**Kick-off: brass tripod telescope for the table**

Gift shops and interior outfitters ask us for an antique-looking brass telescope that really works. It stands on a desk or sideboard and is used a few times a week, indoors, by people who have never handled one. It needs a small finder telescope alongside and a folding tripod.

**Volume and cost:** 800 a year, in batches. Works cost below €320.

**What the user sees**
- Upright image, at least 6 times, at least 2.5° of view.
- Exit pupil at least 3 mm, for dim rooms.
- Sharp from 3 m to infinity, focused with finger and thumb.
- Finder view at least 5.5°.

**How it stands and points**
- No longer than 300 mm with both telescopes focused on a far view.
- With the tube level, overall height adjusts from 260 mm or less to at least 330 mm.
- Turns all the way round and tilts at least 30° up and 30° down.
- Stays where it is pointed when the hand lets go.
- Stands on a 10° slope at any height.
- Each leg takes 30 N along its length without giving way.
- No more than 1 kg, so that it can be lifted with one hand.

**Look:** browned brass, slim and straight, with no modern housings in view.

**Our means:** we are a small instrument works with sheet cutting and folding, milling, turning, grinding, soldering and brazing, polishing and chemical colouring. Within reach are foundries, die casters, plastics moulders, platers, stampers, tube and bar stockists, spring makers, optical houses with catalogue and made-to-order glass, and the usual fastener dealers.

Please come back with a layout, the reasoning behind it, and an honest list of what falls short.

---

**What the brief comes down to**

Three things compete: a long optical path in 300 mm, a head that stays put on small feet, and many small brass parts within €320. For strength I assume a hand leaning 20 N on the eye end. With the product's weight of about 12.5 N, all on one leg standing 29° from upright, that is 32.5 × cos 29° = 28 N along the leg, which agrees with the 30 N asked.

**An upright image in a slim tube**

A two-lens Galilean telescope is upright and short. But at 6 times, with a 23.5 mm aperture and lenses 125 mm apart, it shows only 23.5 / (6 × 125) rad = 1.8°. Porro prisms shift the axis sideways and need a visible housing. I choose a four-lens erecting eyepiece.

The objective is a catalogue doublet, 25 mm across and f 150. An f 200 doublet would add 50 mm and bring the 263 mm telescope to 313 mm. The erectors and field lens enlarge the first image about 1.12 times, so the power is 150 / 25 × 1.12 = 6.7. The exit pupil is 23.5 / 6.7 = 3.5 mm. An 8.5 mm field stop gives 8.5 / (1.12 × 150) rad = 2.9°.

Both erectors and the field lens are the same f 20 singlet, which serves the cost aim. The finder has an f 80 objective and a 9 mm stop, which gives 6.4°. Its image is inverted, which I accept for finding.

**Focusing within half a millimetre**

The eyepiece works like a 22 mm lens, so one dioptre is only 22² / 1000 = 0.5 mm of travel. That is too fine for pushing a tube by hand. A rack and pinion would do it, but adds a rack, a shaft and a housing on the side.

Instead, a ribbed collar turns on the focus tube. Its helical groove, of 6 mm lead, drives a steel pin in the draw, and a straight slot keeps the pin from turning. Half a millimetre is then 30° of collar. The pin travels 3 mm in and 9 mm out from infinity; an object at 3 m needs 150² / 2850 = 7.9 mm. The groove climbs at about 5°, so ordinary friction holds it. The finder is set for far views and left, so a plain draw in felt is enough there.

The collar is trapped between the two finder brackets, which saves separate stop rings. Screws in the brackets stand in grooves of the focus tube and take the thrust.

**A head that stays where it is pointed**

The barrel sits in a ring that swings on two steel trunnions in a U-shaped yoke. A clamp alone would let the tube drop whenever it is eased. So disc springs press each yoke cheek between fibre washers: 2 sides × 2 faces × 66 N × 4 mm × 0.3 friction = about 320 N mm. The telescope weighs about 7 N, and its centre of mass lies at most some 20 mm from the pivot, which makes 140 N mm. The barrel also slides 12 mm forward in the ring, where it balances.

The yoke turns on a 6 mm spigot with a 4.5 mm neck for the pan screw's tip. With 20 N on the eye end, up to 152 mm out, the neck sees about 2,200 N mm, or 250 MPa. That is close to where free-cutting brass yields, so the spigot is alloy steel 42CrMo4.

**Height from the legs**

A rising centre column would lift the head 70 mm over an unchanged foot circle. Sliding legs widen the circle as they lift, from about 103 to 159 mm radius. Each 9 mm lower leg slides 115 mm in a 12 mm tube and is held by a thumbscrew.

The finder's axis lies 40 mm above the main one. With the legs pushed in and spread to their stop, the tilt pivot stands 206.4 mm up and the finder's brackets reach 40 + 13 mm above it, which makes 259.4 mm. A finder 2 mm higher would miss the 260 mm by just over 1 mm. The price is finger room: 40 − 13 − 10.5 = 16.5 mm between collar and finder.

Three braces join the legs to a slider on the column, so all three open alike, and an end stop under the slider limits the spread to 29.2°. On a slippery table, 30 N along a leg means 34 N upward at the foot and about 62 N in the brace. Over 3.8 mm² beside the screw hole that is 16 MPa. The lower leg bends with 16.6 N × 128 mm over 57 mm³, or 37 MPa.

The mass limit is missed even with light tubes. Solid lower legs, a solid column and a barrel with a 3 mm wall would add about 175 g and bring 1.25 kg to about 1.42 kg. To reach 1 kg, 250 g must still come out before release, from the tripod as well as the telescope. What each piece can give has to be worked out, against thread depth, stiffness and the telescope's balance in its ring, on which the tilt and slope estimates rest.

**Making 800 a year**

- **Tubes** are drawn brass, faced on the lathe. Where the telescope's tubes screw together, the threads have 0.5 mm pitch, which suits thin walls.
- **Rings, cells, bushes and caps** are turned from free-cutting brass C360, with reliefs where threads meet shoulders.
- **Hub, slider, brackets and mount ring** are investment castings in CC754S, finished in the bores, holes and slots. A bracket milled from a block would lose about three quarters of it as chips, and 800 sets don't carry a die-casting tool.
- **Yoke, forks, braces and keyed washers** are laser-cut C260 sheet, bent where needed.
- **Bought:** all glass, the slotted and socket screws, studs, dome nuts, disc springs, fibre washers and the slider's PTFE-lined bush.

Brazing and soldering come before browning and lacquer. Spacers, retainers and the erector cell are blackened against glare.

**Order of assembly**

1. Join socket and column through the hub; add slider and end stop.
2. Build each leg, hinge it to the hub and connect its brace.
3. Set the yoke in the socket and hang the bare mount ring in it.
4. Load the main draw with its lenses and slide it into the focus tube. Add rear bracket, pin, collar and front bracket.
5. Pass the finder's body through the brackets. Add reducer and barrel, tighten the bracket screws, then fit the finder's objective, cap and draw.
6. Pass the barrel through the ring from behind. The 39 mm objective cell can't pass the 30.25 mm bore, so it goes on last, with the hood.

**Check against the brief**

| Target | Verdict |
| --- | --- |
| Upright, 6 times, 2.5° | Met by calculation: 6.7 times, 2.9° |
| Exit pupil 3 mm | Met by calculation: 3.5 mm |
| 3 m to infinity, by finger and thumb | Travel met: it reaches 2.65 m. Sharpness isn't shown until the lenses are ray-traced; feel to be tested |
| Finder 5.5° | Met by calculation: 6.4° |
| Length 300 mm | Met: 263 mm, eyecups level |
| Height 260 to 330 mm | About 259 to 360 mm with the legs at their stop. The high end is met; the low end has only 0.6 mm to spare, and the tolerances from foot to finder bracket must be summed first |
| Full turn, tilt 30° each way | Met: 36° up; 38° down, where the barrel can meet the pan screw |
| Stays where pointed | Tilt to be tested: 320 against 140 N mm. Pan is held only by its screw; for a slope, a friction drag that works with the screw eased has to be worked out |
| 10° slope | To be tested: estimate 13° |
| 30 N along a leg | To be tested: the clamp's estimate is 60 N |
| 1 kg | Missed: about 1.25 kg by volume, 0.7 of it the telescope |
| €320 | Not costed; served by catalogue glass, repeated parts, stock tube and castings. Purchases and working time per batch must be added up before release |
| Browned brass, slim, no modern housings | Met in form: straight round tubes, no prism or rack housing; tones to be judged on browned samples |

**What I trade away**

- The finder has no aiming screws. Play can put its crosshair 0.9° off, still inside the main view.
- Plain singlets leave some colour, and blur towards the edge. If the ray trace shows too much for a sharp view, achromats must replace the erectors.
- In the last 5° of folding the braces are near dead centre, and the legs must be pressed together by hand.
- There are no seals, only close fits against dust.
- The brass alloys brown to different tones.

**Open points**

The model that follows doesn't have the lighter pieces or the pan drag yet, and this holds up its release:
- **Mass:** if the lighter pieces don't reach 1 kg, would the buyer take a heavier telescope?

design.py (build123d, millimetres) builds the pieces and their assembly, and ends with product, the parts list, where each made piece names the folder of its shop programs. Its other words: bodies: what moves as one, the first standing still; joins: how the copies of a body hold; joints: a tree, each at 0 in the pose drawn; stops: copies that meet at the end of a range; loops: pins that close a linkage; couples: gears, screws, belts and cables; order: each copy with the way it comes from, and how far; show: about six seconds of the product at work; in_place: wound, tied or threaded where it sits; yearly: how many are made in a year; spec: the ratings, loads, sizes and flows of such a product; lead: screwed in along its way. Part 1 of 2:

FILE: design.py
"""Brass tabletop telescope with a finder, on a folding tripod."""
from math import acos, atan2, copysign, cos, degrees, hypot, radians, sin, sqrt

from build123d import *


SPREAD, PAN, TILT, PAN_SCREW_AZIMUTH = 28.5, 11, 16, 257
LEG_AZIMUTHS, LEG_SPINS = (90, 210, 330), (0, 180, 35)

# Fits and threads
PLAY, TUBE_PLAY, WIDE_PLAY = 0.1, 0.2, 0.25  # between machined faces; at drawn tube or a laser cut; round tube over 20
FINE, THREAD_L, RELIEF, RUN_OUT = 0.5, 5, 1.2, 1  # pitch and length of the tube threads, and how they end
BREAK = 0.3
M2, M2_5, M3, M4, M5, M8 = 2, 2.5, 3, 4, 5, 8
M2_CLEAR, M3_CLEAR, M4_CLEAR, M8_CLEAR = 2.2, 3.2, 4.2, 8.2
PITCHES = {M2: 0.4, M2_5: 0.45, M3: 0.5, M4: 0.7, M5: FINE, M8: 1}

# Main telescope; _AT is measured along its axis from the tilt pivot toward the eye
HOOD_AT, HOOD_D, HOOD_L, RIM_D, RIM_L = -125, 36, 35, 40, 2.5
CELL_RIM_D, CELL_RIM_L, CELL_NECK_D, CELL_NECK_L = 39, 2, 33, 3
CELL_NOSE_D, CELL_NOSE_L, CELL_SEAT = 33, 27.5, 19.5  # the seat lies ahead of the rim
LENS_RING_D, LENS_RING_L, KEY_SLOT_W, KEY_SLOT_DEPTH, APERTURE = 26, 3, 2, 0.7, 23.5
BARREL_D, BARREL_END = 30, 19
REDUCER_D, REDUCER_RIM_L, REDUCER_CONE, REDUCER_L = 33, 2.5, (27, 21.5), 5.5
FOCUS_D, FOCUS_END = 19, 104.5
HOOD_BORE, BARREL_BORE, BAFFLE_D, FOCUS_BORE = 34, 26, 15, 16.5
BARREL_THREAD, FOCUS_THREAD, FINDER_THREAD = 27, 17.5, 19.5
KEY_AZIMUTH, KEYWAY_DEPTH, BALANCE = 225, 1.2, [-12, 5]  # keyway low on the far side, and the barrel's travel in its ring
COLLAR_D, KNURL_D, KNURL_L, KNURL_RIBS = 24, 26, 14.5, 50
GROOVE_D, GROOVE_W, GROOVE_CHAMFER, LEAD = 22, 4.7, 1.5, 6  # helical groove in the collar
PIN_AT, PIN_HEAD_D, PIN_HEAD_H, FOCUS_IN, FOCUS_OUT = 62, 4.5, 2.5, 3, 9  # drive pin ISO 4762 M2.5 and its travel
WASHER_T, END_PLAY = 0.5, 0.2  # thrust and friction washers; the collar between its washers
BUSH_RIM, BUSH_RIM_L, BUSH_NECK_D, BUSH_L = 1, 3, 18, 5
BUSH_SPIGOT_L, FELT_AT, FELT_W, FELT_T, FELT_SEAT_D = 7, 0.8, 2, 1, 16.8  # wool felt SAE F-3, squeezed 10 %: 3 N of drag
DRAW_D = 15
DRAW_AT, DRAW_L, LIP_GRIP, LIP_NOSE = 66, 69, 4.5, 1.5
EYECUP_D, EYECUP_NECK_D, EYECUP_NECK_L, EYECUP_RIM_L, EYECUP_L, EYECUP_COVE = 21.5, 17, 1.5, 3.5, 10, 7
EYECUP_GRIP, EYE_HOLE, EYE_DISH = 7, 9, (15, 2)

# Optics; singlets as (diameter, rim thickness, radius of the curved face)
# Main: 6.7 x, upright, field 2.9 degrees, with a four-lens erecting eyepiece. Finder: 3.4 x, inverted, 6.4 degrees, with a crosshair
OBJECTIVE_D, OBJECTIVE_RADII, CROWN_T, FLINT_T = 25, (86.9, -68.43, -222.58), 3.3, 2.2
LENS_D, CLEAR_D, ERECTOR_BORE, RETICLE_T = 12, 10.8, 10, 1.5
RELAY_LENS, EYE_LENS = (LENS_D, 1.5, 10.34), (LENS_D, 1.5, 12.92)  # the two erectors and the field lens are alike
FINDER_OBJECTIVE, FINDER_LENS = (20, 1.6, 41.36), (LENS_D, 1.5, 20.68)
ERECTOR_GAP, FIELD_SPACER_L, EYE_SPACER_L, FINDER_SPACER_L = 22.5, 23, 32, 14
GLARE_STOP, FIELD_STOP, FINDER_STOP, STOP_T = (4.5, 2), (8.5, 6), 9, 0.6  # opening, and place in the cell or spacer
RETAINER_L, RETAINER_BORE, LENS_SEAT = 2.5, 10.4, 5  # threaded ring on a 12 mm lens; depth of the first erector's seat

# Finder and brackets
FINDER_RISE, FINDER_D, FINDER_AT, FINDER_END, FINDER_STROKE = 40, 21, 21, 109, 48
FINDER_CAP_D, FINDER_CAP_L, FINDER_CAP_LIP, FINDER_APERTURE = 23, 9, 1, 18
FINDER_BORE, FINDER_DRAW_BORE, RETICLE_SEAT, CAP_LENS_SEAT, FINDER_SHARP = 18.5, 12.8, 36.5, 1.2, -34
BRACKETS_AT, BRACKET_W, BRACKET_WALL, POST_W, POST_R = (50, 79.5), 6.5, 2.5, 5.5, 1.2
BRACKET_GROOVE = 0.6  # depth of the focus tube's grooves for the bracket screws

# Mount
RING_D, RING_W = 36, 7  # ring and yoke are a little stout, for thread depth and a push against the tilt stop
BOSS_SPAN, FRICTION_D, KEYED_T = 39, 10, 1.5  # bosses and washers at the yoke's cheeks
JOURNAL_D, JOURNAL_L, FLATS, FLATS_L, TRUNNION_STUD, TRUNNION_TAPPED = 6, 4.1, 5, 1.5, 4.2, 6.5
TILT_SPRING, HINGE_SPRING = (8, 3.2, 0.3, 0.45), (8, 4.2, 0.4, 0.5)  # disc springs: outside, inside, thickness, fitted height
YOKE_T, YOKE_W, YOKE_RISE, YOKE_TOP, YOKE_WAIST, YOKE_HORN_R, YOKE_BACK_R = 2, 14, 27.5, 5, 8.5, 2, 6
SPIGOT_COLLAR_D, SPIGOT_COLLAR_L = 9, 2
SPIGOT_D, SPIGOT_L, SPIGOT_NECK_D, SPIGOT_NECK_L = 6, 14, 4.5, 3.4
YOKE_SCREW_L, SPIGOT_TAPPED, SPIGOT_DRILLED = 6, 4.8, 5.8
SOCKET_BASE_D, SOCKET_BASE_L, SOCKET_D, SOCKET_L, PAN_SCREW_DROP = 16, 10, 12, 21, 5.5
STUD_L, SOCKET_DEPTH = 14, 16
THUMB_D, THUMB_H, THUMB_GROOVE, THUMB_RIBS, THUMB_LONG, THUMB_SHORT = 10, 3.8, 0.6, 23, 8, 6
SCREW_HEAD_D, SCREW_HEAD_H, SCREW_SLOT, SCREW_SHORT, SCREW_MID, SCREW_LONG = 3.5, 1.4, 0.5, 3, 4, 8

# Tripod; _AT is measured down the leg from its hinge
HUB_D, HUB_T, LUG_W, LUG_H, LUG_FROM, LUG_TO, HINGE_R = 28, 3.5, 12, 11, 12, 26.5, 20
HINGE_STUD_L, STOP_L, CAP_FLOOR, CAP_TENON_D, CLEVIS_TENON_D, CLEVIS_TENON_L = 23, 9, 2.5, 5, 4, 2.5
COLUMN_D, COLUMN_L, STOP_D, STOP_RIM_L = 12, 95, 15, 1
STOP_HEX, STOP_HEX_DEPTH, STOP_DRILLED = 4, 4, 5.5  # key socket underneath
SLIDER_D, SLIDER_H, SLIDER_PIVOT = 16, 5, 12
LINER_D = 14  # PTFE-lined bush in the slider
FORK_T, FORK_R, CAP_AT, CAP_D, CAP_L = 1, 4.2, 15, 14, 12.5
LEG_D, LEG_COLLAR_AT, LEG_COLLAR_D, LEG_COLLAR_L = 12, 151, 15, 6.5
CLEVIS_W, CLEVIS_SLOT, CLEVIS_PIVOT = 5, 1.2, 15
BRACE_L, BRACE_W, BRACE_T = 87, 6, 1
LOWER_D, FOOT_AT = 9, 270.5
COLUMN_BORE, LEG_BORE, LOWER_BORE, LOWER_AT = 7, 10.5, 6, 137
PLUG_L, INSERT_L = 10, 7  # guide plug, and the spigots of plug, collar and foot
FOOT_LAND, FOOT_L, FOOT_TIP_D, NIB_R, NIB_AT, FOOT_SCREW_RISE = 1.5, 8.5, 4.5, 1.75, 8, 3
SPREAD_LIMITS, TILT_LIMITS = (0.9, 29.2), (-40, 36)  # where the stops meet


def sag(radius, d):
    """How far a spherical face falls from its middle at diameter d."""
    return radius - copysign(sqrt(radius**2 - d**2 / 4), radius)


def seat_height(lens, d=CLEAR_D):
    """From a singlet's flat face to where a ring of bore d bears on its curved face."""
    across, rim, radius = lens
    return rim + sag(radius, across) - sag(radius, d)


# Worked out from the sizes above
CELL_AT = HOOD_AT + HOOD_L
CELL_L = CELL_RIM_L + CELL_NECK_L
OBJECTIVE_FACES = [(sag(OBJECTIVE_RADII[2], OBJECTIVE_D) + z, r) for z, r in zip((FLINT_T + CROWN_T, FLINT_T, 0), OBJECTIVE_RADII)]
OBJECTIVE_AT = CELL_AT - CELL_SEAT + OBJECTIVE_FACES[2][0] - sag(OBJECTIVE_RADII[2], APERTURE)
LENS_RING_AT = OBJECTIVE_AT - OBJECTIVE_FACES[0][0] + sag(OBJECTIVE_RADII[0], APERTURE)
BARREL_L, FOCUS_L, FINDER_L = BARREL_END - CELL_AT, FOCUS_END - BARREL_END, FINDER_END - FINDER_AT
COLLAR_L = BRACKETS_AT[1] - BRACKETS_AT[0] - BRACKET_W - 2 * WASHER_T - END_PLAY
COLLAR_AT = (sum(BRACKETS_AT) - COLLAR_L) / 2
WASHERS_AT = BRACKETS_AT[0] + BRACKET_W / 2, BRACKETS_AT[1] - BRACKET_W / 2 - WASHER_T
SLOT_AT, SLOT_L = PIN_AT - BARREL_END + (FOCUS_OUT - FOCUS_IN) / 2, FOCUS_IN + FOCUS_OUT + PIN_HEAD_D
GUIDE_D, LENS_BORE = FOCUS_BORE - TUBE_PLAY, LENS_D + PLAY
RETAINER_D, ERECTOR_SEAT = LENS_BORE + FINE, THREAD_L - ERECTOR_GAP
ERECTOR_NOSE = ERECTOR_SEAT - LENS_SEAT
ERECTOR_AT = DRAW_AT + ERECTOR_SEAT - seat_height(RELAY_LENS, ERECTOR_BORE)
FIELD_SPACER_AT = DRAW_AT + THREAD_L + seat_height(RELAY_LENS, ERECTOR_BORE)
EYE_SPACER_AT = FIELD_SPACER_AT + FIELD_SPACER_L + seat_height(RELAY_LENS)
EYE_AT = EYE_SPACER_AT + EYE_SPACER_L + seat_height(EYE_LENS)
FINDER_CAP_AT = FINDER_AT - seat_height(FINDER_OBJECTIVE, FINDER_APERTURE) - FINDER_CAP_LIP
FINDER_DRAW_AT = FINDER_END - BUSH_SPIGOT_L - LIP_GRIP
FINDER_DRAW_END = FINDER_END + BUSH_L + FINDER_STROKE + EYECUP_GRIP
FINDER_DRAW_L, RETICLE_AT = FINDER_DRAW_END - FINDER_DRAW_AT, FINDER_DRAW_END - RETICLE_SEAT
FINDER_SPACERS_AT = [RETICLE_AT + RETICLE_T + n * (FINDER_SPACER_L + seat_height(FINDER_LENS)) for n in (0, 1)]
FINDER_EYE_AT = FINDER_SPACERS_AT[1] + FINDER_SPACER_L + seat_height(FINDER_LENS)
BRACKET_RINGS = (0, FOCUS_D, TUBE_PLAY), (FINDER_RISE, FINDER_D, WIDE_PLAY)
KEY_SIDE = Vector(1, 0).rotate(Axis.Z, KEY_AZIMUTH)
KEYWAY_AT, KEYWAY_L = -CELL_AT - sum(BALANCE) / 2, BALANCE[1] - BALANCE[0] + M2
YOKE_INSIDE = BOSS_SPAN + 2 * WASHER_T
KEYED_AT = YOKE_INSIDE / 2 + YOKE_T + WASHER_T
FORK_INSIDE = LUG_W + PLAY
LEG_AT = CAP_AT + CAP_FLOOR
LEG_L, LOWER_L, CLAMP_AT = LEG_COLLAR_AT - LEG_AT, FOOT_AT - LOWER_AT, LEG_COLLAR_AT + LEG_COLLAR_L / 2
CLEVIS_EYE, CLEVIS_DEPTH = CLEVIS_PIVOT - LEG_COLLAR_D / 2, BRACE_W + 0.6
CLEVIS_L, SLIDER_R = CLEVIS_EYE + BRACE_W / 2, SLIDER_PIVOT + BRACE_W / 2
LEG_IN = FOOT_AT - FOOT_SCREW_RISE - SCREW_HEAD_D / 2 - LEG_COLLAR_AT - LEG_COLLAR_L
LEG_OUT = LEG_COLLAR_AT - INSERT_L - LOWER_AT
HINGE_Z = (FOOT_AT + NIB_AT) * cos(radians(SPREAD)) + NIB_R
HUB_Z = HINGE_Z + LUG_H / 2
COLUMN_Z = HUB_Z - HUB_T - COLUMN_L
YOKE_Z = HUB_Z + SOCKET_L + SPIGOT_COLLAR_L
BRACE_RUN = HINGE_R + CLAMP_AT * sin(radians(SPREAD)) - CLEVIS_PIVOT * cos(radians(SPREAD)) - SLIDER_PIVOT
BRACE_RISE = sqrt(BRACE_L**2 - BRACE_RUN**2)
SLIDER_Z = HINGE_Z - CLAMP_AT * cos(radians(SPREAD)) - CLEVIS_PIVOT * sin(radians(SPREAD)) + BRACE_RISE


def male(d, tip, end):
    return {"male": True, "d": d, "pitch": PITCHES.get(d, FINE), "from": [0, 0, tip], "to": [0, 0, end]}


def female(d, mouth, end):
    return {**male(d, mouth, end), "male": False}


# Threads on each piece's own axis; an inside thread's core is bored out of the drawn tube
THREADS = {
    "Hood": [female(HOOD_BORE + FINE, HOOD_L, HOOD_L - THREAD_L - RUN_OUT)],
    "Objective cell": [male(HOOD_BORE + FINE, -THREAD_L, 0), female(BARREL_D, CELL_L, 0),
                       female(LENS_RING_D, -CELL_NOSE_L, THREAD_L - CELL_NOSE_L)],
    "Lens ring": [male(LENS_RING_D, 0, -LENS_RING_L)],
    "Barrel": [male(BARREL_D, 0, CELL_L + RUN_OUT), female(BARREL_THREAD, BARREL_L, BARREL_L - THREAD_L - RUN_OUT)],
    "Reducer": [male(BARREL_THREAD, -THREAD_L, 0), female(FOCUS_D, REDUCER_L, 0)],
    "Focus tube": [male(FOCUS_D, 0, REDUCER_L + RUN_OUT), female(FOCUS_THREAD, FOCUS_L, FOCUS_L - BUSH_SPIGOT_L - RUN_OUT)],
    "End bush": [male(FOCUS_THREAD, -BUSH_SPIGOT_L, 0)],
    "Main draw": [female(RETAINER_D, 0, THREAD_L + FINE), male(DRAW_D, DRAW_L, DRAW_L - EYECUP_GRIP),
                  female(RETAINER_D, DRAW_L, EYE_AT - DRAW_AT - FINE)],
    "Erector cell": [male(RETAINER_D, THREAD_L, 0), female(RETAINER_D, ERECTOR_NOSE, ERECTOR_AT - DRAW_AT + FINE)],
    "Retainer": [male(RETAINER_D, 0, -RETAINER_L)],
    "Eyecup": [female(DRAW_D, 0, EYECUP_GRIP)],
    "Finder body": [male(FINDER_D, 0, FINDER_CAP_L - FINDER_CAP_LIP - RUN_OUT),
                    female(FINDER_THREAD, FINDER_L, FINDER_L - BUSH_SPIGOT_L - RUN_OUT)],
    "Finder cap": [female(FINDER_D, FINDER_CAP_L, FINDER_CAP_LIP + CAP_LENS_SEAT)],
    "Finder bush": [male(FINDER_THREAD, -BUSH_SPIGOT_L, 0)],
    "Finder draw": [male(DRAW_D, 0, LIP_GRIP + RUN_OUT), male(DRAW_D, FINDER_DRAW_L, FINDER_DRAW_L - EYECUP_GRIP),
                    female(RETAINER_D, FINDER_DRAW_L, FINDER_EYE_AT - FINDER_DRAW_AT - FINE)],
    "Stop lip": [female(DRAW_D, LIP_GRIP, 0)],
    "Long thumbscrew": [male(M3, -THUMB_LONG, -RUN_OUT)],
    "Short thumbscrew": [male(M3, -THUMB_SHORT, -RUN_OUT)],
    "Trunnion": [male(M5, -TRUNNION_STUD, 0), female(M3, JOURNAL_L, JOURNAL_L - TRUNNION_TAPPED)],
    "Spigot": [female(M3, SPIGOT_COLLAR_L, SPIGOT_COLLAR_L - SPIGOT_TAPPED)],
    "Socket": [male(M8, -STUD_L, -2 * RUN_OUT)],
    "Column": [female(M8, 0, STUD_L), female(M8, COLUMN_L, COLUMN_L - STUD_L)],
    "End stop": [male(M8, STOP_L, 0)],
}


# Features, used inside a BuildPart
def rod(d, z0, z1, mode=Mode.ADD):
    with Locations((0, 0, (z0 + z1) / 2)):
        Cylinder(d / 2, abs(z1 - z0), mode=mode)


def bore(d, z0, z1):
    rod(d, z0, z1, Mode.SUBTRACT)


def cone(d0, d1, z0, z1, mode=Mode.ADD):
    with Locations((0, 0, (z0 + z1) / 2)):
        Cone(d0 / 2, d1 / 2, z1 - z0, mode=mode)


def groove(d, root, z0, z1):
    with Locations((0, 0, min(z0, z1))):
        add(Solid.make_cylinder(d / 2, abs(z1 - z0)) - Solid.make_cylinder(root / 2, abs(z1 - z0)), mode=Mode.SUBTRACT)


def rims(d, *heights):
    """The round edges of diameter d, at these heights or at all."""
    return [e for e in edges().filter_by(GeomType.CIRCLE) if abs(2 * e.radius - d) < 1e-3
            and (not heights or any(abs(e.arc_center.Z - z) < 1e-3 for z in heights))]


def thread(spec, relief=False):
    """A plain thread: chamfered if outside, bored if inside, with a relief where it ends at a shoulder."""
    d, pitch, start, end = spec["d"], spec["pitch"], spec["from"][2], spec["to"][2]
    back = end + copysign(max(RELIEF, 2 * pitch), start - end)
    if spec["male"]:
        chamfer(rims(d, start), 0.7 * pitch)
        if relief:
            groove(d, d - 1.6 * pitch, end, back)
    else:
        bore(d, start, end)
        if relief:
            bore(d + 0.2, end, back)


def cross_hole(d, at, along, depth):
    """A hole that starts at a point inside the piece and runs outward."""
    with Locations(Plane(at, z_dir=along)):
        rod(d, 0, depth, Mode.SUBTRACT)


def ribs(d, count, z0, z1):
    """Straight ribs for the fingers, as a fine hob cuts them."""
    module = d / (count + 2)
    flank = [(-2.25 * module, 0.4 * module), (-module, 0.8 * module), (0, 1.3 * module)]
    with BuildSketch(Plane.XY.offset(z0)) as gaps, PolarLocations(d / 2, count):
        Polygon(*[(x, -y) for x, y in flank], *flank[::-1], align=None)
    extrude(gaps.sketch, z1 - z0, mode=Mode.SUBTRACT)


def threaded_tube(name, d, inside, length):
    rod(d, 0, length)
    bore(inside, 0, length)
    for spec in THREADS.get(name, []):
        core, mouth, end = spec["d"] - spec["pitch"], spec["from"][2], spec["to"][2]
        if not spec["male"] and core > inside + PLAY:
            bore(core, mouth, end + copysign(RUN_OUT, end - mouth))
        thread(spec)


def bent_u(inside, t, height, width):
    """A U of strip standing on z = 0, its cheeks facing y, bent at a radius of one thickness."""
    with BuildPart() as strip:
        with BuildSketch(Plane.YZ):
            RectangleRounded(inside + 2 * t, 2 * height, 2 * t, align=(Align.CENTER, Align.MIN))
            with Locations((0, t)):
                RectangleRounded(inside, 2 * height, t, align=(Align.CENTER, Align.MIN), mode=Mode.SUBTRACT)
        extrude(amount=width / 2, both=True)
    return strip.part


# Main telescope
def make_hood():
    with BuildPart() as hood:
        threaded_tube("Hood", HOOD_D, HOOD_BORE, HOOD_L)
        rod(RIM_D, 0, RIM_L)
        fillet(rims(RIM_D), 1)
        bore(HOOD_BORE, 0, RIM_L)
        chamfer(rims(HOOD_BORE, 0), BREAK)
    return hood.part


def make_objective_cell():
    spigot, barrel_end, ring_end = THREADS["Objective cell"]
    with BuildPart() as cell:
        rod(CELL_RIM_D, 0, CELL_RIM_L)
        fillet(rims(CELL_RIM_D), 0.5)
        cone(CELL_NECK_D + 1, CELL_NECK_D - 1, CELL_RIM_L, CELL_L)
        rod(spigot["d"], -THREAD_L, 0)
        rod(CELL_NOSE_D, -CELL_NOSE_L, 0)
        bore(APERTURE, -CELL_NOSE_L, CELL_L)
        bore(OBJECTIVE_D + PLAY, -CELL_NOSE_L, -CELL_SEAT)  # seat of a 25 mm doublet
        for spec in (spigot, barrel_end, ring_end):
            thread(spec, relief=True)
    return cell.part


def threaded_ring(name, d, inside, length):
    with BuildPart() as ring:
        threaded_tube(name, d, inside, -length)
        with Locations((0, 0, -length)):
            Box(2 * d, KEY_SLOT_W, 2 * KEY_SLOT_DEPTH, mode=Mode.SUBTRACT)  # for the key
    return ring.part


def make_lens_ring():
    return threaded_ring("Lens ring", LENS_RING_D, APERTURE, LENS_RING_L)


def make_retainer():
    return threaded_ring("Retainer", RETAINER_D, RETAINER_BORE, RETAINER_L)


def make_barrel():
    with BuildPart() as barrel:
        threaded_tube("Barrel", BARREL_D, BARREL_BORE, BARREL_L)
        with BuildSketch(Plane.YZ.offset(BARREL_D / 2)), Locations((0, KEYWAY_AT)):
            SlotOverall(KEYWAY_L, M2_CLEAR, rotation=90)  # keeps the finder upright and ends the slide
        extrude(amount=-KEYWAY_DEPTH, mode=Mode.SUBTRACT)
    return barrel.part


def make_reducer():
    with BuildPart() as reducer:
        rod(REDUCER_D, 0, REDUCER_RIM_L)
        fillet(rims(REDUCER_D, REDUCER_RIM_L), 1)
        cone(*REDUCER_CONE, REDUCER_RIM_L, REDUCER_L)
        rod(BARREL_THREAD, -THREAD_L, 0)
        bore(BAFFLE_D, -THREAD_L, REDUCER_L)
        for spec in THREADS["Reducer"]:
            thread(spec, relief=True)
    return reducer.part

def make_focus_tube():
    with BuildPart() as tube:
        threaded_tube("Focus tube", FOCUS_D, FOCUS_BORE, FOCUS_L)
        for z in BRACKETS_AT:  # the bracket screws stand in these, and take the collar's thrust
            groove(FOCUS_D, FOCUS_D - 2 * BRACKET_GROOVE, z - BARREL_END - M2_CLEAR / 2, z - BARREL_END + M2_CLEAR / 2)
        with BuildSketch(Plane.YZ), Locations((0, SLOT_AT)):
            SlotOverall(SLOT_L, GROOVE_W, rotation=90)  # guides and stops the drive pin
        extrude(amount=FOCUS_D, mode=Mode.SUBTRACT)
    return tube.part

def make_focus_collar():
    with BuildPart() as turn:
        with BuildSketch(Plane.XZ), Locations((GROOVE_D / 2, 0)):
            Rectangle(GROOVE_D - FOCUS_D, GROOVE_W, align=(Align.MAX, Align.CENTER))
        sweep(path=Helix(LEAD, LEAD, GROOVE_D / 2), is_frenet=True)
    with BuildPart() as collar:
        rod(KNURL_D, (COLLAR_L - KNURL_L) / 2, (COLLAR_L + KNURL_L) / 2)
        chamfer(rims(KNURL_D), BREAK)
        ribs(KNURL_D, KNURL_RIBS, 0, COLLAR_L)
        rod(COLLAR_D, 0, COLLAR_L)
        bore(FOCUS_D + TUBE_PLAY, 0, COLLAR_L)
        chamfer(rims(FOCUS_D + TUBE_PLAY), GROOVE_CHAMFER)
        for z in range(-LEAD, int(COLLAR_L + LEAD), LEAD):
            add(Pos(0, 0, z) * turn.part, mode=Mode.SUBTRACT)
    return collar.part


def make_thrust_washer():
    with BuildPart() as washer:
        rod(COLLAR_D, 0, WASHER_T)
        bore(FOCUS_D + BREAK, 0, WASHER_T)
    return washer.part


def bush(name, tube_d):
    spigot, = THREADS[name]
    with BuildPart() as part:
        rod(tube_d + BUSH_RIM, 0, BUSH_RIM_L)
        fillet(rims(tube_d + BUSH_RIM, BUSH_RIM_L), 0.8)
        rod(BUSH_NECK_D, 0, BUSH_L)
        rod(spigot["d"], -BUSH_SPIGOT_L, 0)
        thread(spigot, relief=True)
        bore(DRAW_D + TUBE_PLAY, -BUSH_SPIGOT_L, BUSH_L)
        bore(FELT_SEAT_D, FELT_AT, FELT_AT + FELT_W)
    return part.part


def make_end_bush():
    return bush("End bush", FOCUS_D)


def make_felt_liner():
    with BuildPart() as felt:
        rod(FELT_SEAT_D, 0, FELT_W)
        bore(FELT_SEAT_D - 2 * FELT_T, 0, FELT_W)
    return felt.part


def make_main_draw():
    with BuildPart() as draw:
        threaded_tube("Main draw", DRAW_D, LENS_BORE, DRAW_L)  # takes 12 mm lenses
    return draw.part


def make_erector_cell():
    spigot, ring_end = THREADS["Erector cell"]
    opening, z = GLARE_STOP
    with BuildPart() as cell:
        rod(GUIDE_D, ERECTOR_NOSE, 0)  # runs in the focus tube
        chamfer(rims(GUIDE_D, ERECTOR_NOSE), BREAK)
        rod(RETAINER_D, 0, THREAD_L)
        bore(ERECTOR_BORE, ERECTOR_NOSE, z)
        bore(ERECTOR_BORE, z + STOP_T, THREAD_L)
        bore(opening, 0, THREAD_L)
        bore(LENS_BORE, ERECTOR_NOSE, ERECTOR_SEAT)  # seat of a 12 mm lens
        thread(spigot, relief=True)
        thread(ring_end)
        cross_hole(M2_5, (0, 0, PIN_AT - DRAW_AT), (1, 0, 0), GUIDE_D)
    return cell.part


def spacer(length, stop=None):
    with BuildPart() as part:
        rod(LENS_D, 0, length)
        chamfer(rims(LENS_D), 0.2)
        bore(CLEAR_D, 0, length)
        if stop:
            opening, z = stop
            rod(CLEAR_D, z, z + STOP_T)
            bore(opening, 0, length)
    return part.part


def make_field_spacer():
    return spacer(FIELD_SPACER_L)


def make_eye_spacer():
    return spacer(EYE_SPACER_L, FIELD_STOP)


def make_eyecup():
    neck, rim = (EYECUP_NECK_D / 2, EYECUP_NECK_L), (EYECUP_D / 2, EYECUP_L - EYECUP_RIM_L)
    with BuildPart() as cup:
        with BuildSketch(Plane.XZ):
            with BuildLine():
                Polyline(neck, (neck[0], 0), (0, 0), (0, EYECUP_L), (rim[0], EYECUP_L), rim)
                RadiusArc(neck, rim, EYECUP_COVE)
            make_face()
        revolve(axis=Axis.Z)
        fillet(rims(EYECUP_D, EYECUP_L), 1.5)
        cone(EYE_HOLE, EYE_DISH[0], EYECUP_L - EYE_DISH[1], EYECUP_L, Mode.SUBTRACT)
        bore(EYE_HOLE, 0, EYECUP_L)
        thread(*THREADS["Eyecup"], relief=True)
    return cup.part


# Finder
def make_finder_body():
    with BuildPart() as body:
        threaded_tube("Finder body", FINDER_D, FINDER_BORE, FINDER_L)
    return body.part


def make_finder_cap():
    with BuildPart() as cap:
        rod(FINDER_CAP_D, 0, FINDER_CAP_L)
        fillet(rims(FINDER_CAP_D, 0), 0.8)
        chamfer(rims(FINDER_CAP_D, FINDER_CAP_L), BREAK)
        bore(FINDER_APERTURE, 0, FINDER_CAP_L)
        chamfer(rims(FINDER_APERTURE, 0), BREAK)
        bore(FINDER_OBJECTIVE[0] + PLAY, FINDER_CAP_LIP, FINDER_CAP_L)  # seat of a 20 mm lens
        thread(*THREADS["Finder cap"], relief=True)
    return cap.part


def make_finder_bush():
    return bush("Finder bush", FINDER_D)


def make_finder_draw():
    seat = FINDER_DRAW_L - RETICLE_SEAT
    with BuildPart() as draw:
        rod(DRAW_D, 0, FINDER_DRAW_L)
        bore(FINDER_STOP, 0, FINDER_DRAW_L)
        bore(FINDER_DRAW_BORE, 0, seat - 2 * STOP_T)
        bore(LENS_BORE, seat, FINDER_DRAW_L)  # takes the 12 mm reticle and lenses
        for spec in THREADS["Finder draw"]:
            thread(spec)
    return draw.part


def make_finder_spacer():
    return spacer(FINDER_SPACER_L)


def make_stop_lip():
    with BuildPart() as lip:
        rod(FINDER_BORE - TUBE_PLAY, -LIP_NOSE, LIP_GRIP)
        chamfer(rims(FINDER_BORE - TUBE_PLAY, -LIP_NOSE), BREAK)
        bore(FINDER_DRAW_BORE, -LIP_NOSE, 0)
        thread(*THREADS["Stop lip"], relief=True)
    return lip.part


def make_bracket(stock=0):  # with stock in the bores, this is the casting; so are the mount ring and the slider
    with BuildPart() as bracket:
        for x, d, _ in BRACKET_RINGS:
            with Locations((x, 0, 0)):
                rod(d + 2 * BRACKET_WALL, -BRACKET_W / 2, BRACKET_W / 2)
        fillet(bracket.edges().filter_by(GeomType.CIRCLE), 0.4)
        with BuildSketch(Plane.YZ):
            RectangleRounded(POST_W, POST_W, POST_R)
        extrude(amount=FINDER_RISE)
        for x, d, play in BRACKET_RINGS:
            with Locations((x, 0, 0)):
                bore(d + play - 2 * stock, -BRACKET_W, BRACKET_W)
            if not stock:
                cross_hole(M2, (x, 0, 0), (0, 1, 0), d)
    return bracket.part


# Mount
def make_mount_ring(stock=0):
    with BuildPart() as ring:
        rod(RING_D, -RING_W / 2, RING_W / 2)
        Box(FRICTION_D, BOSS_SPAN, RING_W)
        bore(BARREL_D + WIDE_PLAY - 2 * stock, -RING_W, RING_W)
        if not stock:
            for d, way in (M3, (1, 0, 0)), (M5, (0, 1, 0)), (M5, (0, -1, 0)), (M2, KEY_SIDE):
                cross_hole(d, (0, 0, 0), way, RING_D)
    return ring.part


def make_trunnion():  # fast in the ring; the cheek turns on it, and the tilt screw goes into it
    with BuildPart() as trunnion:
        rod(JOURNAL_D - PLAY, 0, JOURNAL_L)
        chamfer(rims(JOURNAL_D - PLAY, JOURNAL_L), 0.2)
        with Locations((0, 0, JOURNAL_L)), GridLocations(0, FLATS + JOURNAL_D, 1, 2):
            Box(JOURNAL_D, JOURNAL_D, 2 * FLATS_L, mode=Mode.SUBTRACT)
        rod(M5, -TRUNNION_STUD, 0)
        bore(M3 - PITCHES[M3], -TRUNNION_STUD, JOURNAL_L)
        for spec in THREADS["Trunnion"]:
            thread(spec, relief=spec["male"])
    return trunnion.part


def make_keyed_washer():  # turns with the trunnion, so that tilting doesn't turn the screw
    with BuildPart() as washer:
        with BuildSketch() as hole:
            Circle((JOURNAL_D + PLAY) / 2)
            Rectangle(2 * JOURNAL_D, FLATS + TUBE_PLAY, mode=Mode.INTERSECT)
        rod(FRICTION_D, 0, KEYED_T)
        extrude(hole.sketch, KEYED_T, mode=Mode.SUBTRACT)
    return washer.part


def yoke_cheek(hole=JOURNAL_D):
    """A cheek's outline above the yoke's underside: straight behind, hollow in front, with a horn on top."""
    half, top, foot = YOKE_W / 2, YOKE_RISE + YOKE_TOP, 2 * YOKE_T
    with BuildSketch() as cheek:
        with BuildLine():
            Polyline((-half, foot), (-half, 0), (half, 0), (half, top), (-half, top), (-half, YOKE_RISE))
            ThreePointArc((-half, YOKE_RISE), (half - YOKE_WAIST, (YOKE_RISE + foot) / 2), (-half, foot))
        make_face()
        fillet(vertices().group_by(Axis.Y)[-1].sort_by(Axis.X)[-1], YOKE_BACK_R)
        fillet(vertices().filter_by_position(Axis.Y, YOKE_RISE, top).group_by(Axis.X)[0], YOKE_HORN_R)
        with Locations((0, YOKE_RISE)):
            Circle(hole / 2, mode=Mode.SUBTRACT)
    return cheek.sketch


def make_yoke():
    with BuildPart() as yoke:
        add(bent_u(YOKE_INSIDE, YOKE_T, YOKE_RISE, YOKE_W))
        extrude(Plane.XZ * yoke_cheek(), YOKE_INSIDE, both=True, mode=Mode.INTERSECT)
        bore(M3_CLEAR, 0, YOKE_T)
    return yoke.part


def make_spigot():
    with BuildPart() as spigot:
        rod(SPIGOT_COLLAR_D, 0, SPIGOT_COLLAR_L)
        rod(SPIGOT_D - PLAY / 2, -SPIGOT_L, 0)
        chamfer(rims(SPIGOT_COLLAR_D) + rims(SPIGOT_D - PLAY / 2, -SPIGOT_L), BREAK)
        groove(SPIGOT_D, SPIGOT_NECK_D, -PAN_SCREW_DROP - SPIGOT_NECK_L / 2, -PAN_SCREW_DROP + SPIGOT_NECK_L / 2)
        bore(M3 - PITCHES[M3], SPIGOT_COLLAR_L - SPIGOT_DRILLED, SPIGOT_COLLAR_L)
        thread(*THREADS["Spigot"])
    return spigot.part


def make_socket():
    with BuildPart() as socket:
        rod(SOCKET_BASE_D, 0, SOCKET_BASE_L)
        rod(SOCKET_D, 0, SOCKET_L)
        fillet(rims(SOCKET_BASE_D, SOCKET_BASE_L) + rims(SOCKET_D, SOCKET_L), 0.8)
        rod(M8, -STUD_L, 0)  # M8 x 1 lamp thread
        thread(*THREADS["Socket"])
        bore(SPIGOT_D, SOCKET_L - SOCKET_DEPTH, SOCKET_L)
        chamfer(rims(SPIGOT_D, SOCKET_L), BREAK)
        cross_hole(M3, (0, 0, SOCKET_L - PAN_SCREW_DROP), (1, 0, 0), SOCKET_D)
    return socket.part


def thumbscrew(name, length):
    with BuildPart() as screw:
        rod(THUMB_D, 0, THUMB_H)
        chamfer(rims(THUMB_D), BREAK)
        groove(THUMB_D, THUMB_D - 2 * THUMB_GROOVE, (THUMB_H - THUMB_GROOVE) / 2, (THUMB_H + THUMB_GROOVE) / 2)
        ribs(THUMB_D, THUMB_RIBS, 0, THUMB_H)
        rod(M3, -length, 0)
        thread(*THREADS[name])
    return screw.part


def make_long_thumbscrew():
    return thumbscrew("Long thumbscrew", THUMB_LONG)


def make_short_thumbscrew():
    return thumbscrew("Short thumbscrew", THUMB_SHORT)


# Tripod
def make_hub(drilled=True):
    with BuildPart() as hub:
        rod(HUB_D, -HUB_T, 0)
        with PolarLocations(LUG_FROM, 3):
            Box(LUG_TO - LUG_FROM, LUG_W, LUG_H, align=(Align.MIN, Align.CENTER, Align.MAX))
        fillet(hub.edges().filter_by(Axis.Z).group_by(lambda e: round(hypot(e.center().X, e.center().Y)))[-1], 0.6)
        if drilled:
            bore(M8_CLEAR, -HUB_T, 0)
            with PolarLocations(HINGE_R, 3), Locations((0, 0, -LUG_H / 2)):
                Cylinder(M4_CLEAR / 2, LUG_W, rotation=(90, 0, 0), mode=Mode.SUBTRACT)
    return hub.part


def make_column():
    with BuildPart() as column:
        threaded_tube("Column", COLUMN_D - PLAY, COLUMN_BORE, COLUMN_L)  # runs in a 12 mm bush
        chamfer(rims(COLUMN_D - PLAY), BREAK)
    return column.part


def make_end_stop():
    with BuildPart() as stop:
        rod(STOP_D, -STOP_RIM_L, 0)
        chamfer(rims(STOP_D, -STOP_RIM_L), BREAK)
        rod(M8, 0, STOP_L)
        thread(*THREADS["End stop"], relief=True)
        bore(STOP_HEX + PLAY, -STOP_RIM_L, STOP_DRILLED - STOP_RIM_L)
        with BuildSketch(Plane.XY.offset(-STOP_RIM_L)):
            RegularPolygon((STOP_HEX + PLAY / 2) / 2, 6, major_radius=False)  # for a 4 mm hexagon key
        extrude(amount=STOP_HEX_DEPTH, mode=Mode.SUBTRACT)
    return stop.part


def make_slider(stock=0):
    with BuildPart() as slider:
        rod(SLIDER_D, -SLIDER_H / 2, SLIDER_H / 2)
        with PolarLocations(SLIDER_R, 3):
            Box(SLIDER_R, CLEVIS_W, SLIDER_H, align=(Align.MAX, Align.CENTER, Align.CENTER))
        bore(LINER_D - 2 * stock, -SLIDER_H, SLIDER_H)  # H7, for a wrapped bush 12 x 14
        if not stock:
            with BuildSketch(), PolarLocations(SLIDER_R, 3):
                SlotOverall(2 * CLEVIS_DEPTH, CLEVIS_SLOT)
            extrude(amount=SLIDER_H, both=True, mode=Mode.SUBTRACT)
            with PolarLocations(SLIDER_PIVOT, 3):
                Cylinder(M2 / 2, CLEVIS_W, rotation=(90, 0, 0), mode=Mode.SUBTRACT)
    return slider.part


def fork_cheek():
    """A cheek's outline above the fork's underside, tapering to the hinge eye."""
    half, foot = CAP_D / 2, 2 * FORK_T
    lean = atan2(foot - CAP_AT, half) + acos(FORK_R / hypot(half, CAP_AT - foot))
    touch = Vector(FORK_R * cos(lean), CAP_AT + FORK_R * sin(lean))
    with BuildSketch() as cheek:
        Polygon((half, 0), (half, foot), touch, (-touch.X, touch.Y), (-half, foot), (-half, 0), align=None)
        with Locations((0, CAP_AT)):
            Circle(FORK_R)
            Circle(M4_CLEAR / 2, mode=Mode.SUBTRACT)
    return cheek.sketch


def make_leg_fork():
    with BuildPart() as fork:
        add(bent_u(FORK_INSIDE, FORK_T, CAP_AT, CAP_D))
        extrude(Plane.XZ * fork_cheek(), FORK_INSIDE, both=True, mode=Mode.INTERSECT)
        bore(CAP_TENON_D, 0, FORK_T)
    return fork.part


def make_leg_cap():
    with BuildPart() as cap:
        rod(CAP_D, 0, CAP_L)
        chamfer(rims(CAP_D, 0), BREAK)
        rod(CAP_TENON_D - TUBE_PLAY, -FORK_T, 0)
        bore(LEG_D + TUBE_PLAY, CAP_FLOOR, CAP_L)
    return cap.part


def make_leg_tube():
    with BuildPart() as tube:
        rod(LEG_D, 0, LEG_L)
        bore(LEG_BORE, 0, LEG_L)
        chamfer(rims(LEG_D, 0), BREAK)
    return tube.part


def make_leg_collar():
    with BuildPart() as collar:
        rod(LEG_COLLAR_D, 0, LEG_COLLAR_L)
        chamfer(rims(LEG_COLLAR_D), BREAK)
        rod(LEG_BORE - TUBE_PLAY, -INSERT_L, 0)
        bore(LOWER_D + PLAY, -INSERT_L, LEG_COLLAR_L)
        for d, way in (CLEVIS_TENON_D, (1, 0, 0)), (M3, (0, 1, 0)):  # for the lug, and for the thumbscrew
            cross_hole(d, (0, 0, LEG_COLLAR_L / 2), way, LEG_COLLAR_D)
    return collar.part


def make_brace_lug():
    with BuildPart() as lug:
        rod(CLEVIS_W, 0, CLEVIS_L)
        fillet(rims(CLEVIS_W, CLEVIS_L), 1)
        rod(CLEVIS_TENON_D - PLAY, -CLEVIS_TENON_L, 0)
        with Locations((0, 0, CLEVIS_L)):
            Box(CLEVIS_W, CLEVIS_SLOT, 2 * CLEVIS_DEPTH, mode=Mode.SUBTRACT)
        cross_hole(M2, (0, -CLEVIS_W, CLEVIS_EYE), (0, 1, 0), 2 * CLEVIS_W)
    return lug.part


def make_brace():
    with BuildPart() as brace:
        with BuildSketch():
            with Locations((BRACE_L / 2, 0)):
                SlotCenterToCenter(BRACE_L, BRACE_W)
            with Locations((0, 0), (BRACE_L, 0)):
                Circle(M2_CLEAR / 2, mode=Mode.SUBTRACT)
        extrude(amount=BRACE_T / 2, both=True)
    return brace.part


def make_lower_leg():
    with BuildPart() as leg:
        threaded_tube("Lower leg", LOWER_D, LOWER_BORE, LOWER_L)
        cross_hole(M2_CLEAR, (0, 0, LOWER_L - FOOT_SCREW_RISE), (0, 1, 0), LOWER_D)
    return leg.part


def make_guide_plug():
    with BuildPart() as plug:
        rod(LEG_BORE - TUBE_PLAY, -PLUG_L, 0)
        rod(LOWER_BORE - TUBE_PLAY, 0, INSERT_L)
        chamfer(rims(LEG_BORE - TUBE_PLAY, -PLUG_L) + rims(LOWER_BORE - TUBE_PLAY, INSERT_L), BREAK)
    return plug.part


def make_foot():
    with BuildPart() as foot:
        rod(LOWER_D, 0, FOOT_LAND)
        cone(LOWER_D, FOOT_TIP_D, FOOT_LAND, FOOT_L)
        with Locations((0, 0, NIB_AT)):
            Sphere(NIB_R)
        rod(LOWER_BORE - TUBE_PLAY, -INSERT_L, 0)
        chamfer(rims(LOWER_BORE - TUBE_PLAY, -INSERT_L), BREAK)
        cross_hole(M2, (0, -LOWER_D, -FOOT_SCREW_RISE), (0, 1, 0), 2 * LOWER_D)
    return foot.part


# Bought parts
def lens(d, *faces):
    """Glass between two faces, each (height on the axis, radius); a radius above 0 bulges upward, None is flat."""
    with BuildPart() as glass:
        with BuildSketch(Plane.XZ):
            with BuildLine():
                top, low = [TangentArc((0, z), (d / 2, z - sag(r, d)), tangent=(1, 0)) if r else Line((0, z), (d / 2, z)) for z, r in faces]
                Line(top @ 0, low @ 0)
                Line(top @ 1, low @ 1)
            make_face()
        revolve(axis=Axis.Z)
    return glass.part


def make_singlet(d, rim, radius):
    return lens(d, (rim + sag(radius, d), radius), (0, None))


def make_reticle():
    with BuildPart() as reticle:
        rod(LENS_D, 0, RETICLE_T)
    return reticle.part


def make_objective_crown():
    return lens(OBJECTIVE_D, *OBJECTIVE_FACES[:2])


def make_objective_flint():
    return lens(OBJECTIVE_D, *OBJECTIVE_FACES[1:])

def make_slotted_screw(length):
    with BuildPart() as screw:
        rod(SCREW_HEAD_D, 0, SCREW_HEAD_H)
        fillet(rims(SCREW_HEAD_D, SCREW_HEAD_H), 1.1)
        with Locations((0, 0, SCREW_HEAD_H)):
            Box(SCREW_HEAD_D, SCREW_SLOT, SCREW_HEAD_H, mode=Mode.SUBTRACT)
        rod(M2, -length, 0)
        chamfer(rims(M2, -length), 0.2)
    return screw.part


def make_drive_pin():  # ISO 4762 M2.5
    with BuildPart() as pin:
        rod(PIN_HEAD_D, 0, PIN_HEAD_H)
        rod(M2_5, -SCREW_MID, 0)
        with BuildSketch(Plane.XY.offset(PIN_HEAD_H)):
            RegularPolygon(1, 6, major_radius=False)
        extrude(amount=-1.1, mode=Mode.SUBTRACT)
    return pin.part

def make_yoke_screw():  # ISO 7380 M3
    with BuildPart() as screw:
        rod(5.7, 0, 0.25)
        cone(5.7, 2.8, 0.25, 1.65)
        rod(M3, -YOKE_SCREW_L, 0)
        with BuildSketch(Plane.XY.offset(1.65)):
            RegularPolygon(1, 6, major_radius=False)
        extrude(amount=-1.1, mode=Mode.SUBTRACT)
    return screw.part


def make_dome_nut():  # DIN 1587 M4
    with BuildPart() as nut:
        with BuildSketch():
            RegularPolygon(3.5, 6, major_radius=False)
        extrude(amount=3.2)
        rod(6.6, 0, 8)
        fillet(rims(6.6, 8), 3.2)
        bore(M4, 0, 4.8)
    return nut.part


def make_hinge_stud():
    with BuildPart() as stud:
        rod(M4, -HINGE_STUD_L, 0)
    return stud.part


def make_friction_washer():
    with BuildPart() as washer:
        rod(FRICTION_D, 0, WASHER_T)
        bore(JOURNAL_D + TUBE_PLAY, 0, WASHER_T)
    return washer.part


def make_disc_spring(outside, inside, t, height):  # DIN 2093, as fitted
    with BuildPart() as disc:
        with BuildSketch(Plane.XZ):
            Polygon((outside / 2, 0), (outside / 2, t), (inside / 2, height), (inside / 2, height - t), align=None)
        revolve(axis=Axis.Z)
    return disc.part


def make_slider_bush():  # ISO 3547, steel lined with PTFE
    with BuildPart() as liner:
        rod(LINER_D, -SLIDER_H / 2, SLIDER_H / 2)
        chamfer(rims(LINER_D), BREAK)
        bore(COLUMN_D, -SLIDER_H, SLIDER_H)
    return liner.part


# Frames: z runs along the telescope toward the eye with x up, and down each leg with x inward
HEAD = Pos(0, 0, YOKE_Z) * Rot(0, 0, PAN)
SCOPE = HEAD * Pos(0, 0, YOKE_RISE) * Rot(0, 90 + TILT, 0) * Rot(0, 0, 180)
FINDER = SCOPE * Pos(FINDER_RISE, 0, 0)
KEY = SCOPE * Rot(0, 0, KEY_AZIMUTH)
SOCKET = Pos(0, 0, HUB_Z) * Rot(0, 0, PAN_SCREW_AZIMUTH)
LEGS = [Rot(0, 0, a) * Pos(HINGE_R, 0, HINGE_Z) * Rot(0, 180 - SPREAD, 0) for a in LEG_AZIMUTHS]
FEET = [leg * Pos(0, 0, FOOT_AT) * Rot(0, 0, spin) for leg, spin in zip(LEGS, LEG_SPINS)]
UPPER_PIVOTS = [Rot(0, 0, a) * Pos(SLIDER_PIVOT, 0, SLIDER_Z) for a in LEG_AZIMUTHS]
LOWER_PIVOTS = [leg * Pos(CLEVIS_PIVOT, 0, CLAMP_AT) for leg in LEGS]
TO_X, TO_Y, FLIP = Rot(0, 90, 0), Rot(-90, 0, 0), Rot(180, 0, 0)
SIDES = TO_Y, FLIP * TO_Y


def at(z):
    return Pos(0, 0, z)


if __name__ == "__main__":
    relay, finder_lens, retainer = make_singlet(*RELAY_LENS), make_singlet(*FINDER_LENS), make_retainer()
    felt, eyecup, bracket = make_felt_liner(), make_eyecup(), make_bracket()
    long_thumb, short_thumb = make_long_thumbscrew(), make_short_thumbscrew()
    ring_screw, mid_screw, brace_screw = map(make_slotted_screw, (SCREW_SHORT, SCREW_MID, SCREW_LONG))
    assembly = Compound(children=[
        at(HUB_Z) * Rot(0, 0, LEG_AZIMUTHS[0]) * make_hub(),  # Hub-1
        SOCKET * make_socket(),  # Socket-1
        at(COLUMN_Z) * make_column(),  # Column-1
        at(COLUMN_Z) * make_end_stop(),  # End stop-1
        at(SLIDER_Z) * Rot(0, 0, LEG_AZIMUTHS[0]) * make_slider(),  # Slider-1
        at(SLIDER_Z) * make_slider_bush(),  # Slider bush-1
        *[leg * at(CAP_AT) * FLIP * make_leg_fork() for leg in LEGS],  # Leg fork
        *[leg * TO_Y * at(HINGE_STUD_L / 2) * make_hinge_stud() for leg in LEGS],  # Hinge stud
        *[leg * side * at(FORK_INSIDE / 2 + FORK_T) * make_disc_spring(*HINGE_SPRING) for leg in LEGS for side in SIDES],  # Hinge spring
        *[leg * side * at(FORK_INSIDE / 2 + FORK_T + HINGE_SPRING[3]) * make_dome_nut() for leg in LEGS for side in SIDES],  # Dome nut
        *[leg * at(CAP_AT) * make_leg_cap() for leg in LEGS],  # Leg cap
        *[leg * at(LEG_AT) * make_leg_tube() for leg in LEGS],  # Leg tube
        *[leg * at(LEG_COLLAR_AT) * make_leg_collar() for leg in LEGS],  # Leg collar
        *[leg * at(CLAMP_AT) * TO_X * at(LEG_COLLAR_D / 2) * make_brace_lug() for leg in LEGS],  # Brace lug
        *[leg * at(CLAMP_AT) * TO_Y * at(LOWER_D / 2 + THUMB_LONG) * long_thumb for leg in LEGS],  # Long thumbscrew
        *[foot * at(-LOWER_L) * make_lower_leg() for foot in FEET],  # Lower leg
        *[foot * at(-LOWER_L) * make_guide_plug() for foot in FEET],  # Guide plug
        *[foot * make_foot() for foot in FEET],  # Foot
        *[foot * at(-FOOT_SCREW_RISE) * TO_Y * at(LOWER_D / 2) * mid_screw for foot in FEET],  # Foot screw
        *[pivot * TO_Y * Rot(0, 0, degrees(atan2(BRACE_RISE, BRACE_RUN))) * make_brace() for pivot in UPPER_PIVOTS],  # Brace
        *[pivot * TO_Y * at(CLEVIS_W / 2) * brace_screw for pivot in LOWER_PIVOTS + UPPER_PIVOTS],  # Brace screw
        SOCKET * at(SOCKET_L - PAN_SCREW_DROP) * TO_X * at(SPIGOT_NECK_D / 2 + THUMB_LONG) * long_thumb,  # Long thumbscrew-4
        HEAD * at(-SPIGOT_COLLAR_L) * make_spigot(),  # Spigot-1
        HEAD * make_yoke(),  # Yoke-1
        HEAD * at(YOKE_T) * make_yoke_screw(),  # Yoke screw-1
        SCOPE * make_mount_ring(),  # Mount ring-1
        *[SCOPE * side * at(BOSS_SPAN / 2) * make_trunnion() for side in SIDES],  # Trunnion
        *[SCOPE * side * at(y) * make_friction_washer() for y in (BOSS_SPAN / 2, KEYED_AT - WASHER_T) for side in SIDES],  # Friction washer
        *[SCOPE * side * at(KEYED_AT) * make_keyed_washer() for side in SIDES],  # Keyed washer
        *[SCOPE * side * at(KEYED_AT + KEYED_T) * make_disc_spring(*TILT_SPRING) for side in SIDES],  # Tilt spring
        *[SCOPE * side * at(KEYED_AT + KEYED_T + TILT_SPRING[3]) * short_thumb for side in SIDES],  # Short thumbscrew
        SCOPE * TO_X * at(BARREL_D / 2 + THUMB_SHORT) * short_thumb,  # Short thumbscrew-3
        KEY * TO_X * at(RING_D / 2) * mid_screw,  # Key screw-1
        SCOPE * at(HOOD_AT) * make_hood(),  # Hood-1
        SCOPE * at(CELL_AT) * make_objective_cell(),  # Objective cell-1
        SCOPE * at(OBJECTIVE_AT) * FLIP * make_objective_flint(),  # Objective flint-1
        SCOPE * at(OBJECTIVE_AT) * FLIP * make_objective_crown(),  # Objective crown-1
        SCOPE * at(LENS_RING_AT) * make_lens_ring(),  # Lens ring-1
        KEY * at(CELL_AT) * make_barrel(),  # Barrel-1
        SCOPE * at(BARREL_END) * make_reducer(),  # Reducer-1
        SCOPE * at(BARREL_END) * make_focus_tube(),  # Focus tube-1
        SCOPE * at(COLLAR_AT) * Rot(0, 0, (COLLAR_AT - PIN_AT) * 360 / LEAD) * make_focus_collar(),  # Focus collar-1
        *[SCOPE * at(z) * make_thrust_washer() for z in WASHERS_AT],  # Thrust washer
        SCOPE * at(FOCUS_END) * make_end_bush(),  # End bush-1
        SCOPE * at(FOCUS_END + FELT_AT) * felt,  # Felt liner-1
        SCOPE * at(DRAW_AT) * make_main_draw(),  # Main draw-1
        SCOPE * at(DRAW_AT) * make_erector_cell(),  # Erector cell-1
        SCOPE * at(PIN_AT) * TO_X * at(GUIDE_D / 2) * make_drive_pin(),  # Drive pin-1
        SCOPE * at(ERECTOR_AT) * retainer,  # Retainer-1
        SCOPE * at(ERECTOR_AT) * relay,  # Relay lens-1
        SCOPE * at(FIELD_SPACER_AT) * FLIP * relay,  # Relay lens-2
        SCOPE * at(FIELD_SPACER_AT) * make_field_spacer(),  # Field spacer-1
        SCOPE * at(EYE_SPACER_AT) * FLIP * relay,  # Relay lens-3
        SCOPE * at(EYE_SPACER_AT) * make_eye_spacer(),  # Eye spacer-1
        SCOPE * at(EYE_AT) * FLIP * make_singlet(*EYE_LENS),  # Eye lens-1
        SCOPE * at(EYE_AT) * FLIP * retainer,  # Retainer-2
        SCOPE * at(DRAW_AT + DRAW_L - EYECUP_GRIP) * eyecup,  # Eyecup-1
        *[SCOPE * at(z) * bracket for z in BRACKETS_AT],  # Bracket
        *[SCOPE * at(z) * TO_Y * at(FOCUS_D / 2 - BRACKET_GROOVE + SCREW_MID) * mid_screw for z in BRACKETS_AT],  # Bracket screw
        *[FINDER * at(z) * TO_Y * at(FINDER_D / 2 + SCREW_SHORT) * ring_screw for z in BRACKETS_AT],  # Ring screw
        FINDER * at(FINDER_AT) * make_finder_body(),  # Finder body-1
        FINDER * at(FINDER_AT) * FLIP * make_singlet(*FINDER_OBJECTIVE),  # Finder objective-1
        FINDER * at(FINDER_CAP_AT) * make_finder_cap(),  # Finder cap-1
        FINDER * at(FINDER_END) * make_finder_bush(),  # Finder bush-1
        FINDER * at(FINDER_END + FELT_AT) * felt,  # Felt liner-2
        FINDER * at(FINDER_DRAW_AT) * make_finder_draw(),  # Finder draw-1
        FINDER * at(FINDER_DRAW_AT) * make_stop_lip(),  # Stop lip-1
        FINDER * at(RETICLE_AT) * make_reticle(),  # Reticle-1
        *[FINDER * at(z) * make_finder_spacer() for z in FINDER_SPACERS_AT],  # Finder spacer
        FINDER * at(FINDER_SPACERS_AT[0] + FINDER_SPACER_L) * finder_lens,  # Finder lens-1
        FINDER * at(FINDER_EYE_AT) * FLIP * finder_lens,  # Finder lens-2
        FINDER * at(FINDER_EYE_AT) * FLIP * retainer,  # Retainer-3
        FINDER * at(FINDER_DRAW_END - EYECUP_GRIP) * eyecup,  # Eyecup-2
    ])


def point(frame, z=0):
    return list((frame * at(z)).position)


def way(frame):
    return list(frame.z_axis.direction)


def copies(names, *numbers):
    return [f"{name}-{n}" for name in names.split(", ") for n in numbers or [1]]


def put(names, frame, travel, *numbers):
    """One step for each piece named; it comes in along the frame's z, from -z if the travel is negative."""
    return [{"put": [copy], "from": way(frame if travel > 0 else frame * FLIP), "travel": abs(travel)}
            for copy in ([names] if names[0] == "@" else copies(names, *numbers))]


def group(name, first, *steps):
    return [{"group": name, "steps": [{"put": [first]}, *sum(steps, [])]}]


def joint(name, kind, on, moves, frame, **more):
    return {"name": name, "type": kind, "on": on, "moves": moves, "at": point(frame), "axis": way(frame), **more}


def made(finish, material, *names, **more):
    return {name: {"folder": name.lower().replace(" ", "_"), "material": material, "finish": finish, **more,
                   **({"threads": THREADS[name]} if name in THREADS else {})} for name in names}


def glass(bought, grams):
    return {"bought": bought, "material": "glass", "finish": "clear glass", "grams": grams}


def brass_screw(length):
    return {"bought": f"slotted round head screw M2 x {length}, brass, thread lock", "material": "brass C260", "finish": AGED,
            "threads": [male(M2, 0, -length)]}


def disc_spring(bought, grams):
    return {"bought": f"disc spring {bought}", "material": "spring steel", "finish": "blackened steel", "grams": grams, "flexible": True}


BAR, SHEET, CAST = "brass C360", "brass C260", "brass CC754S"
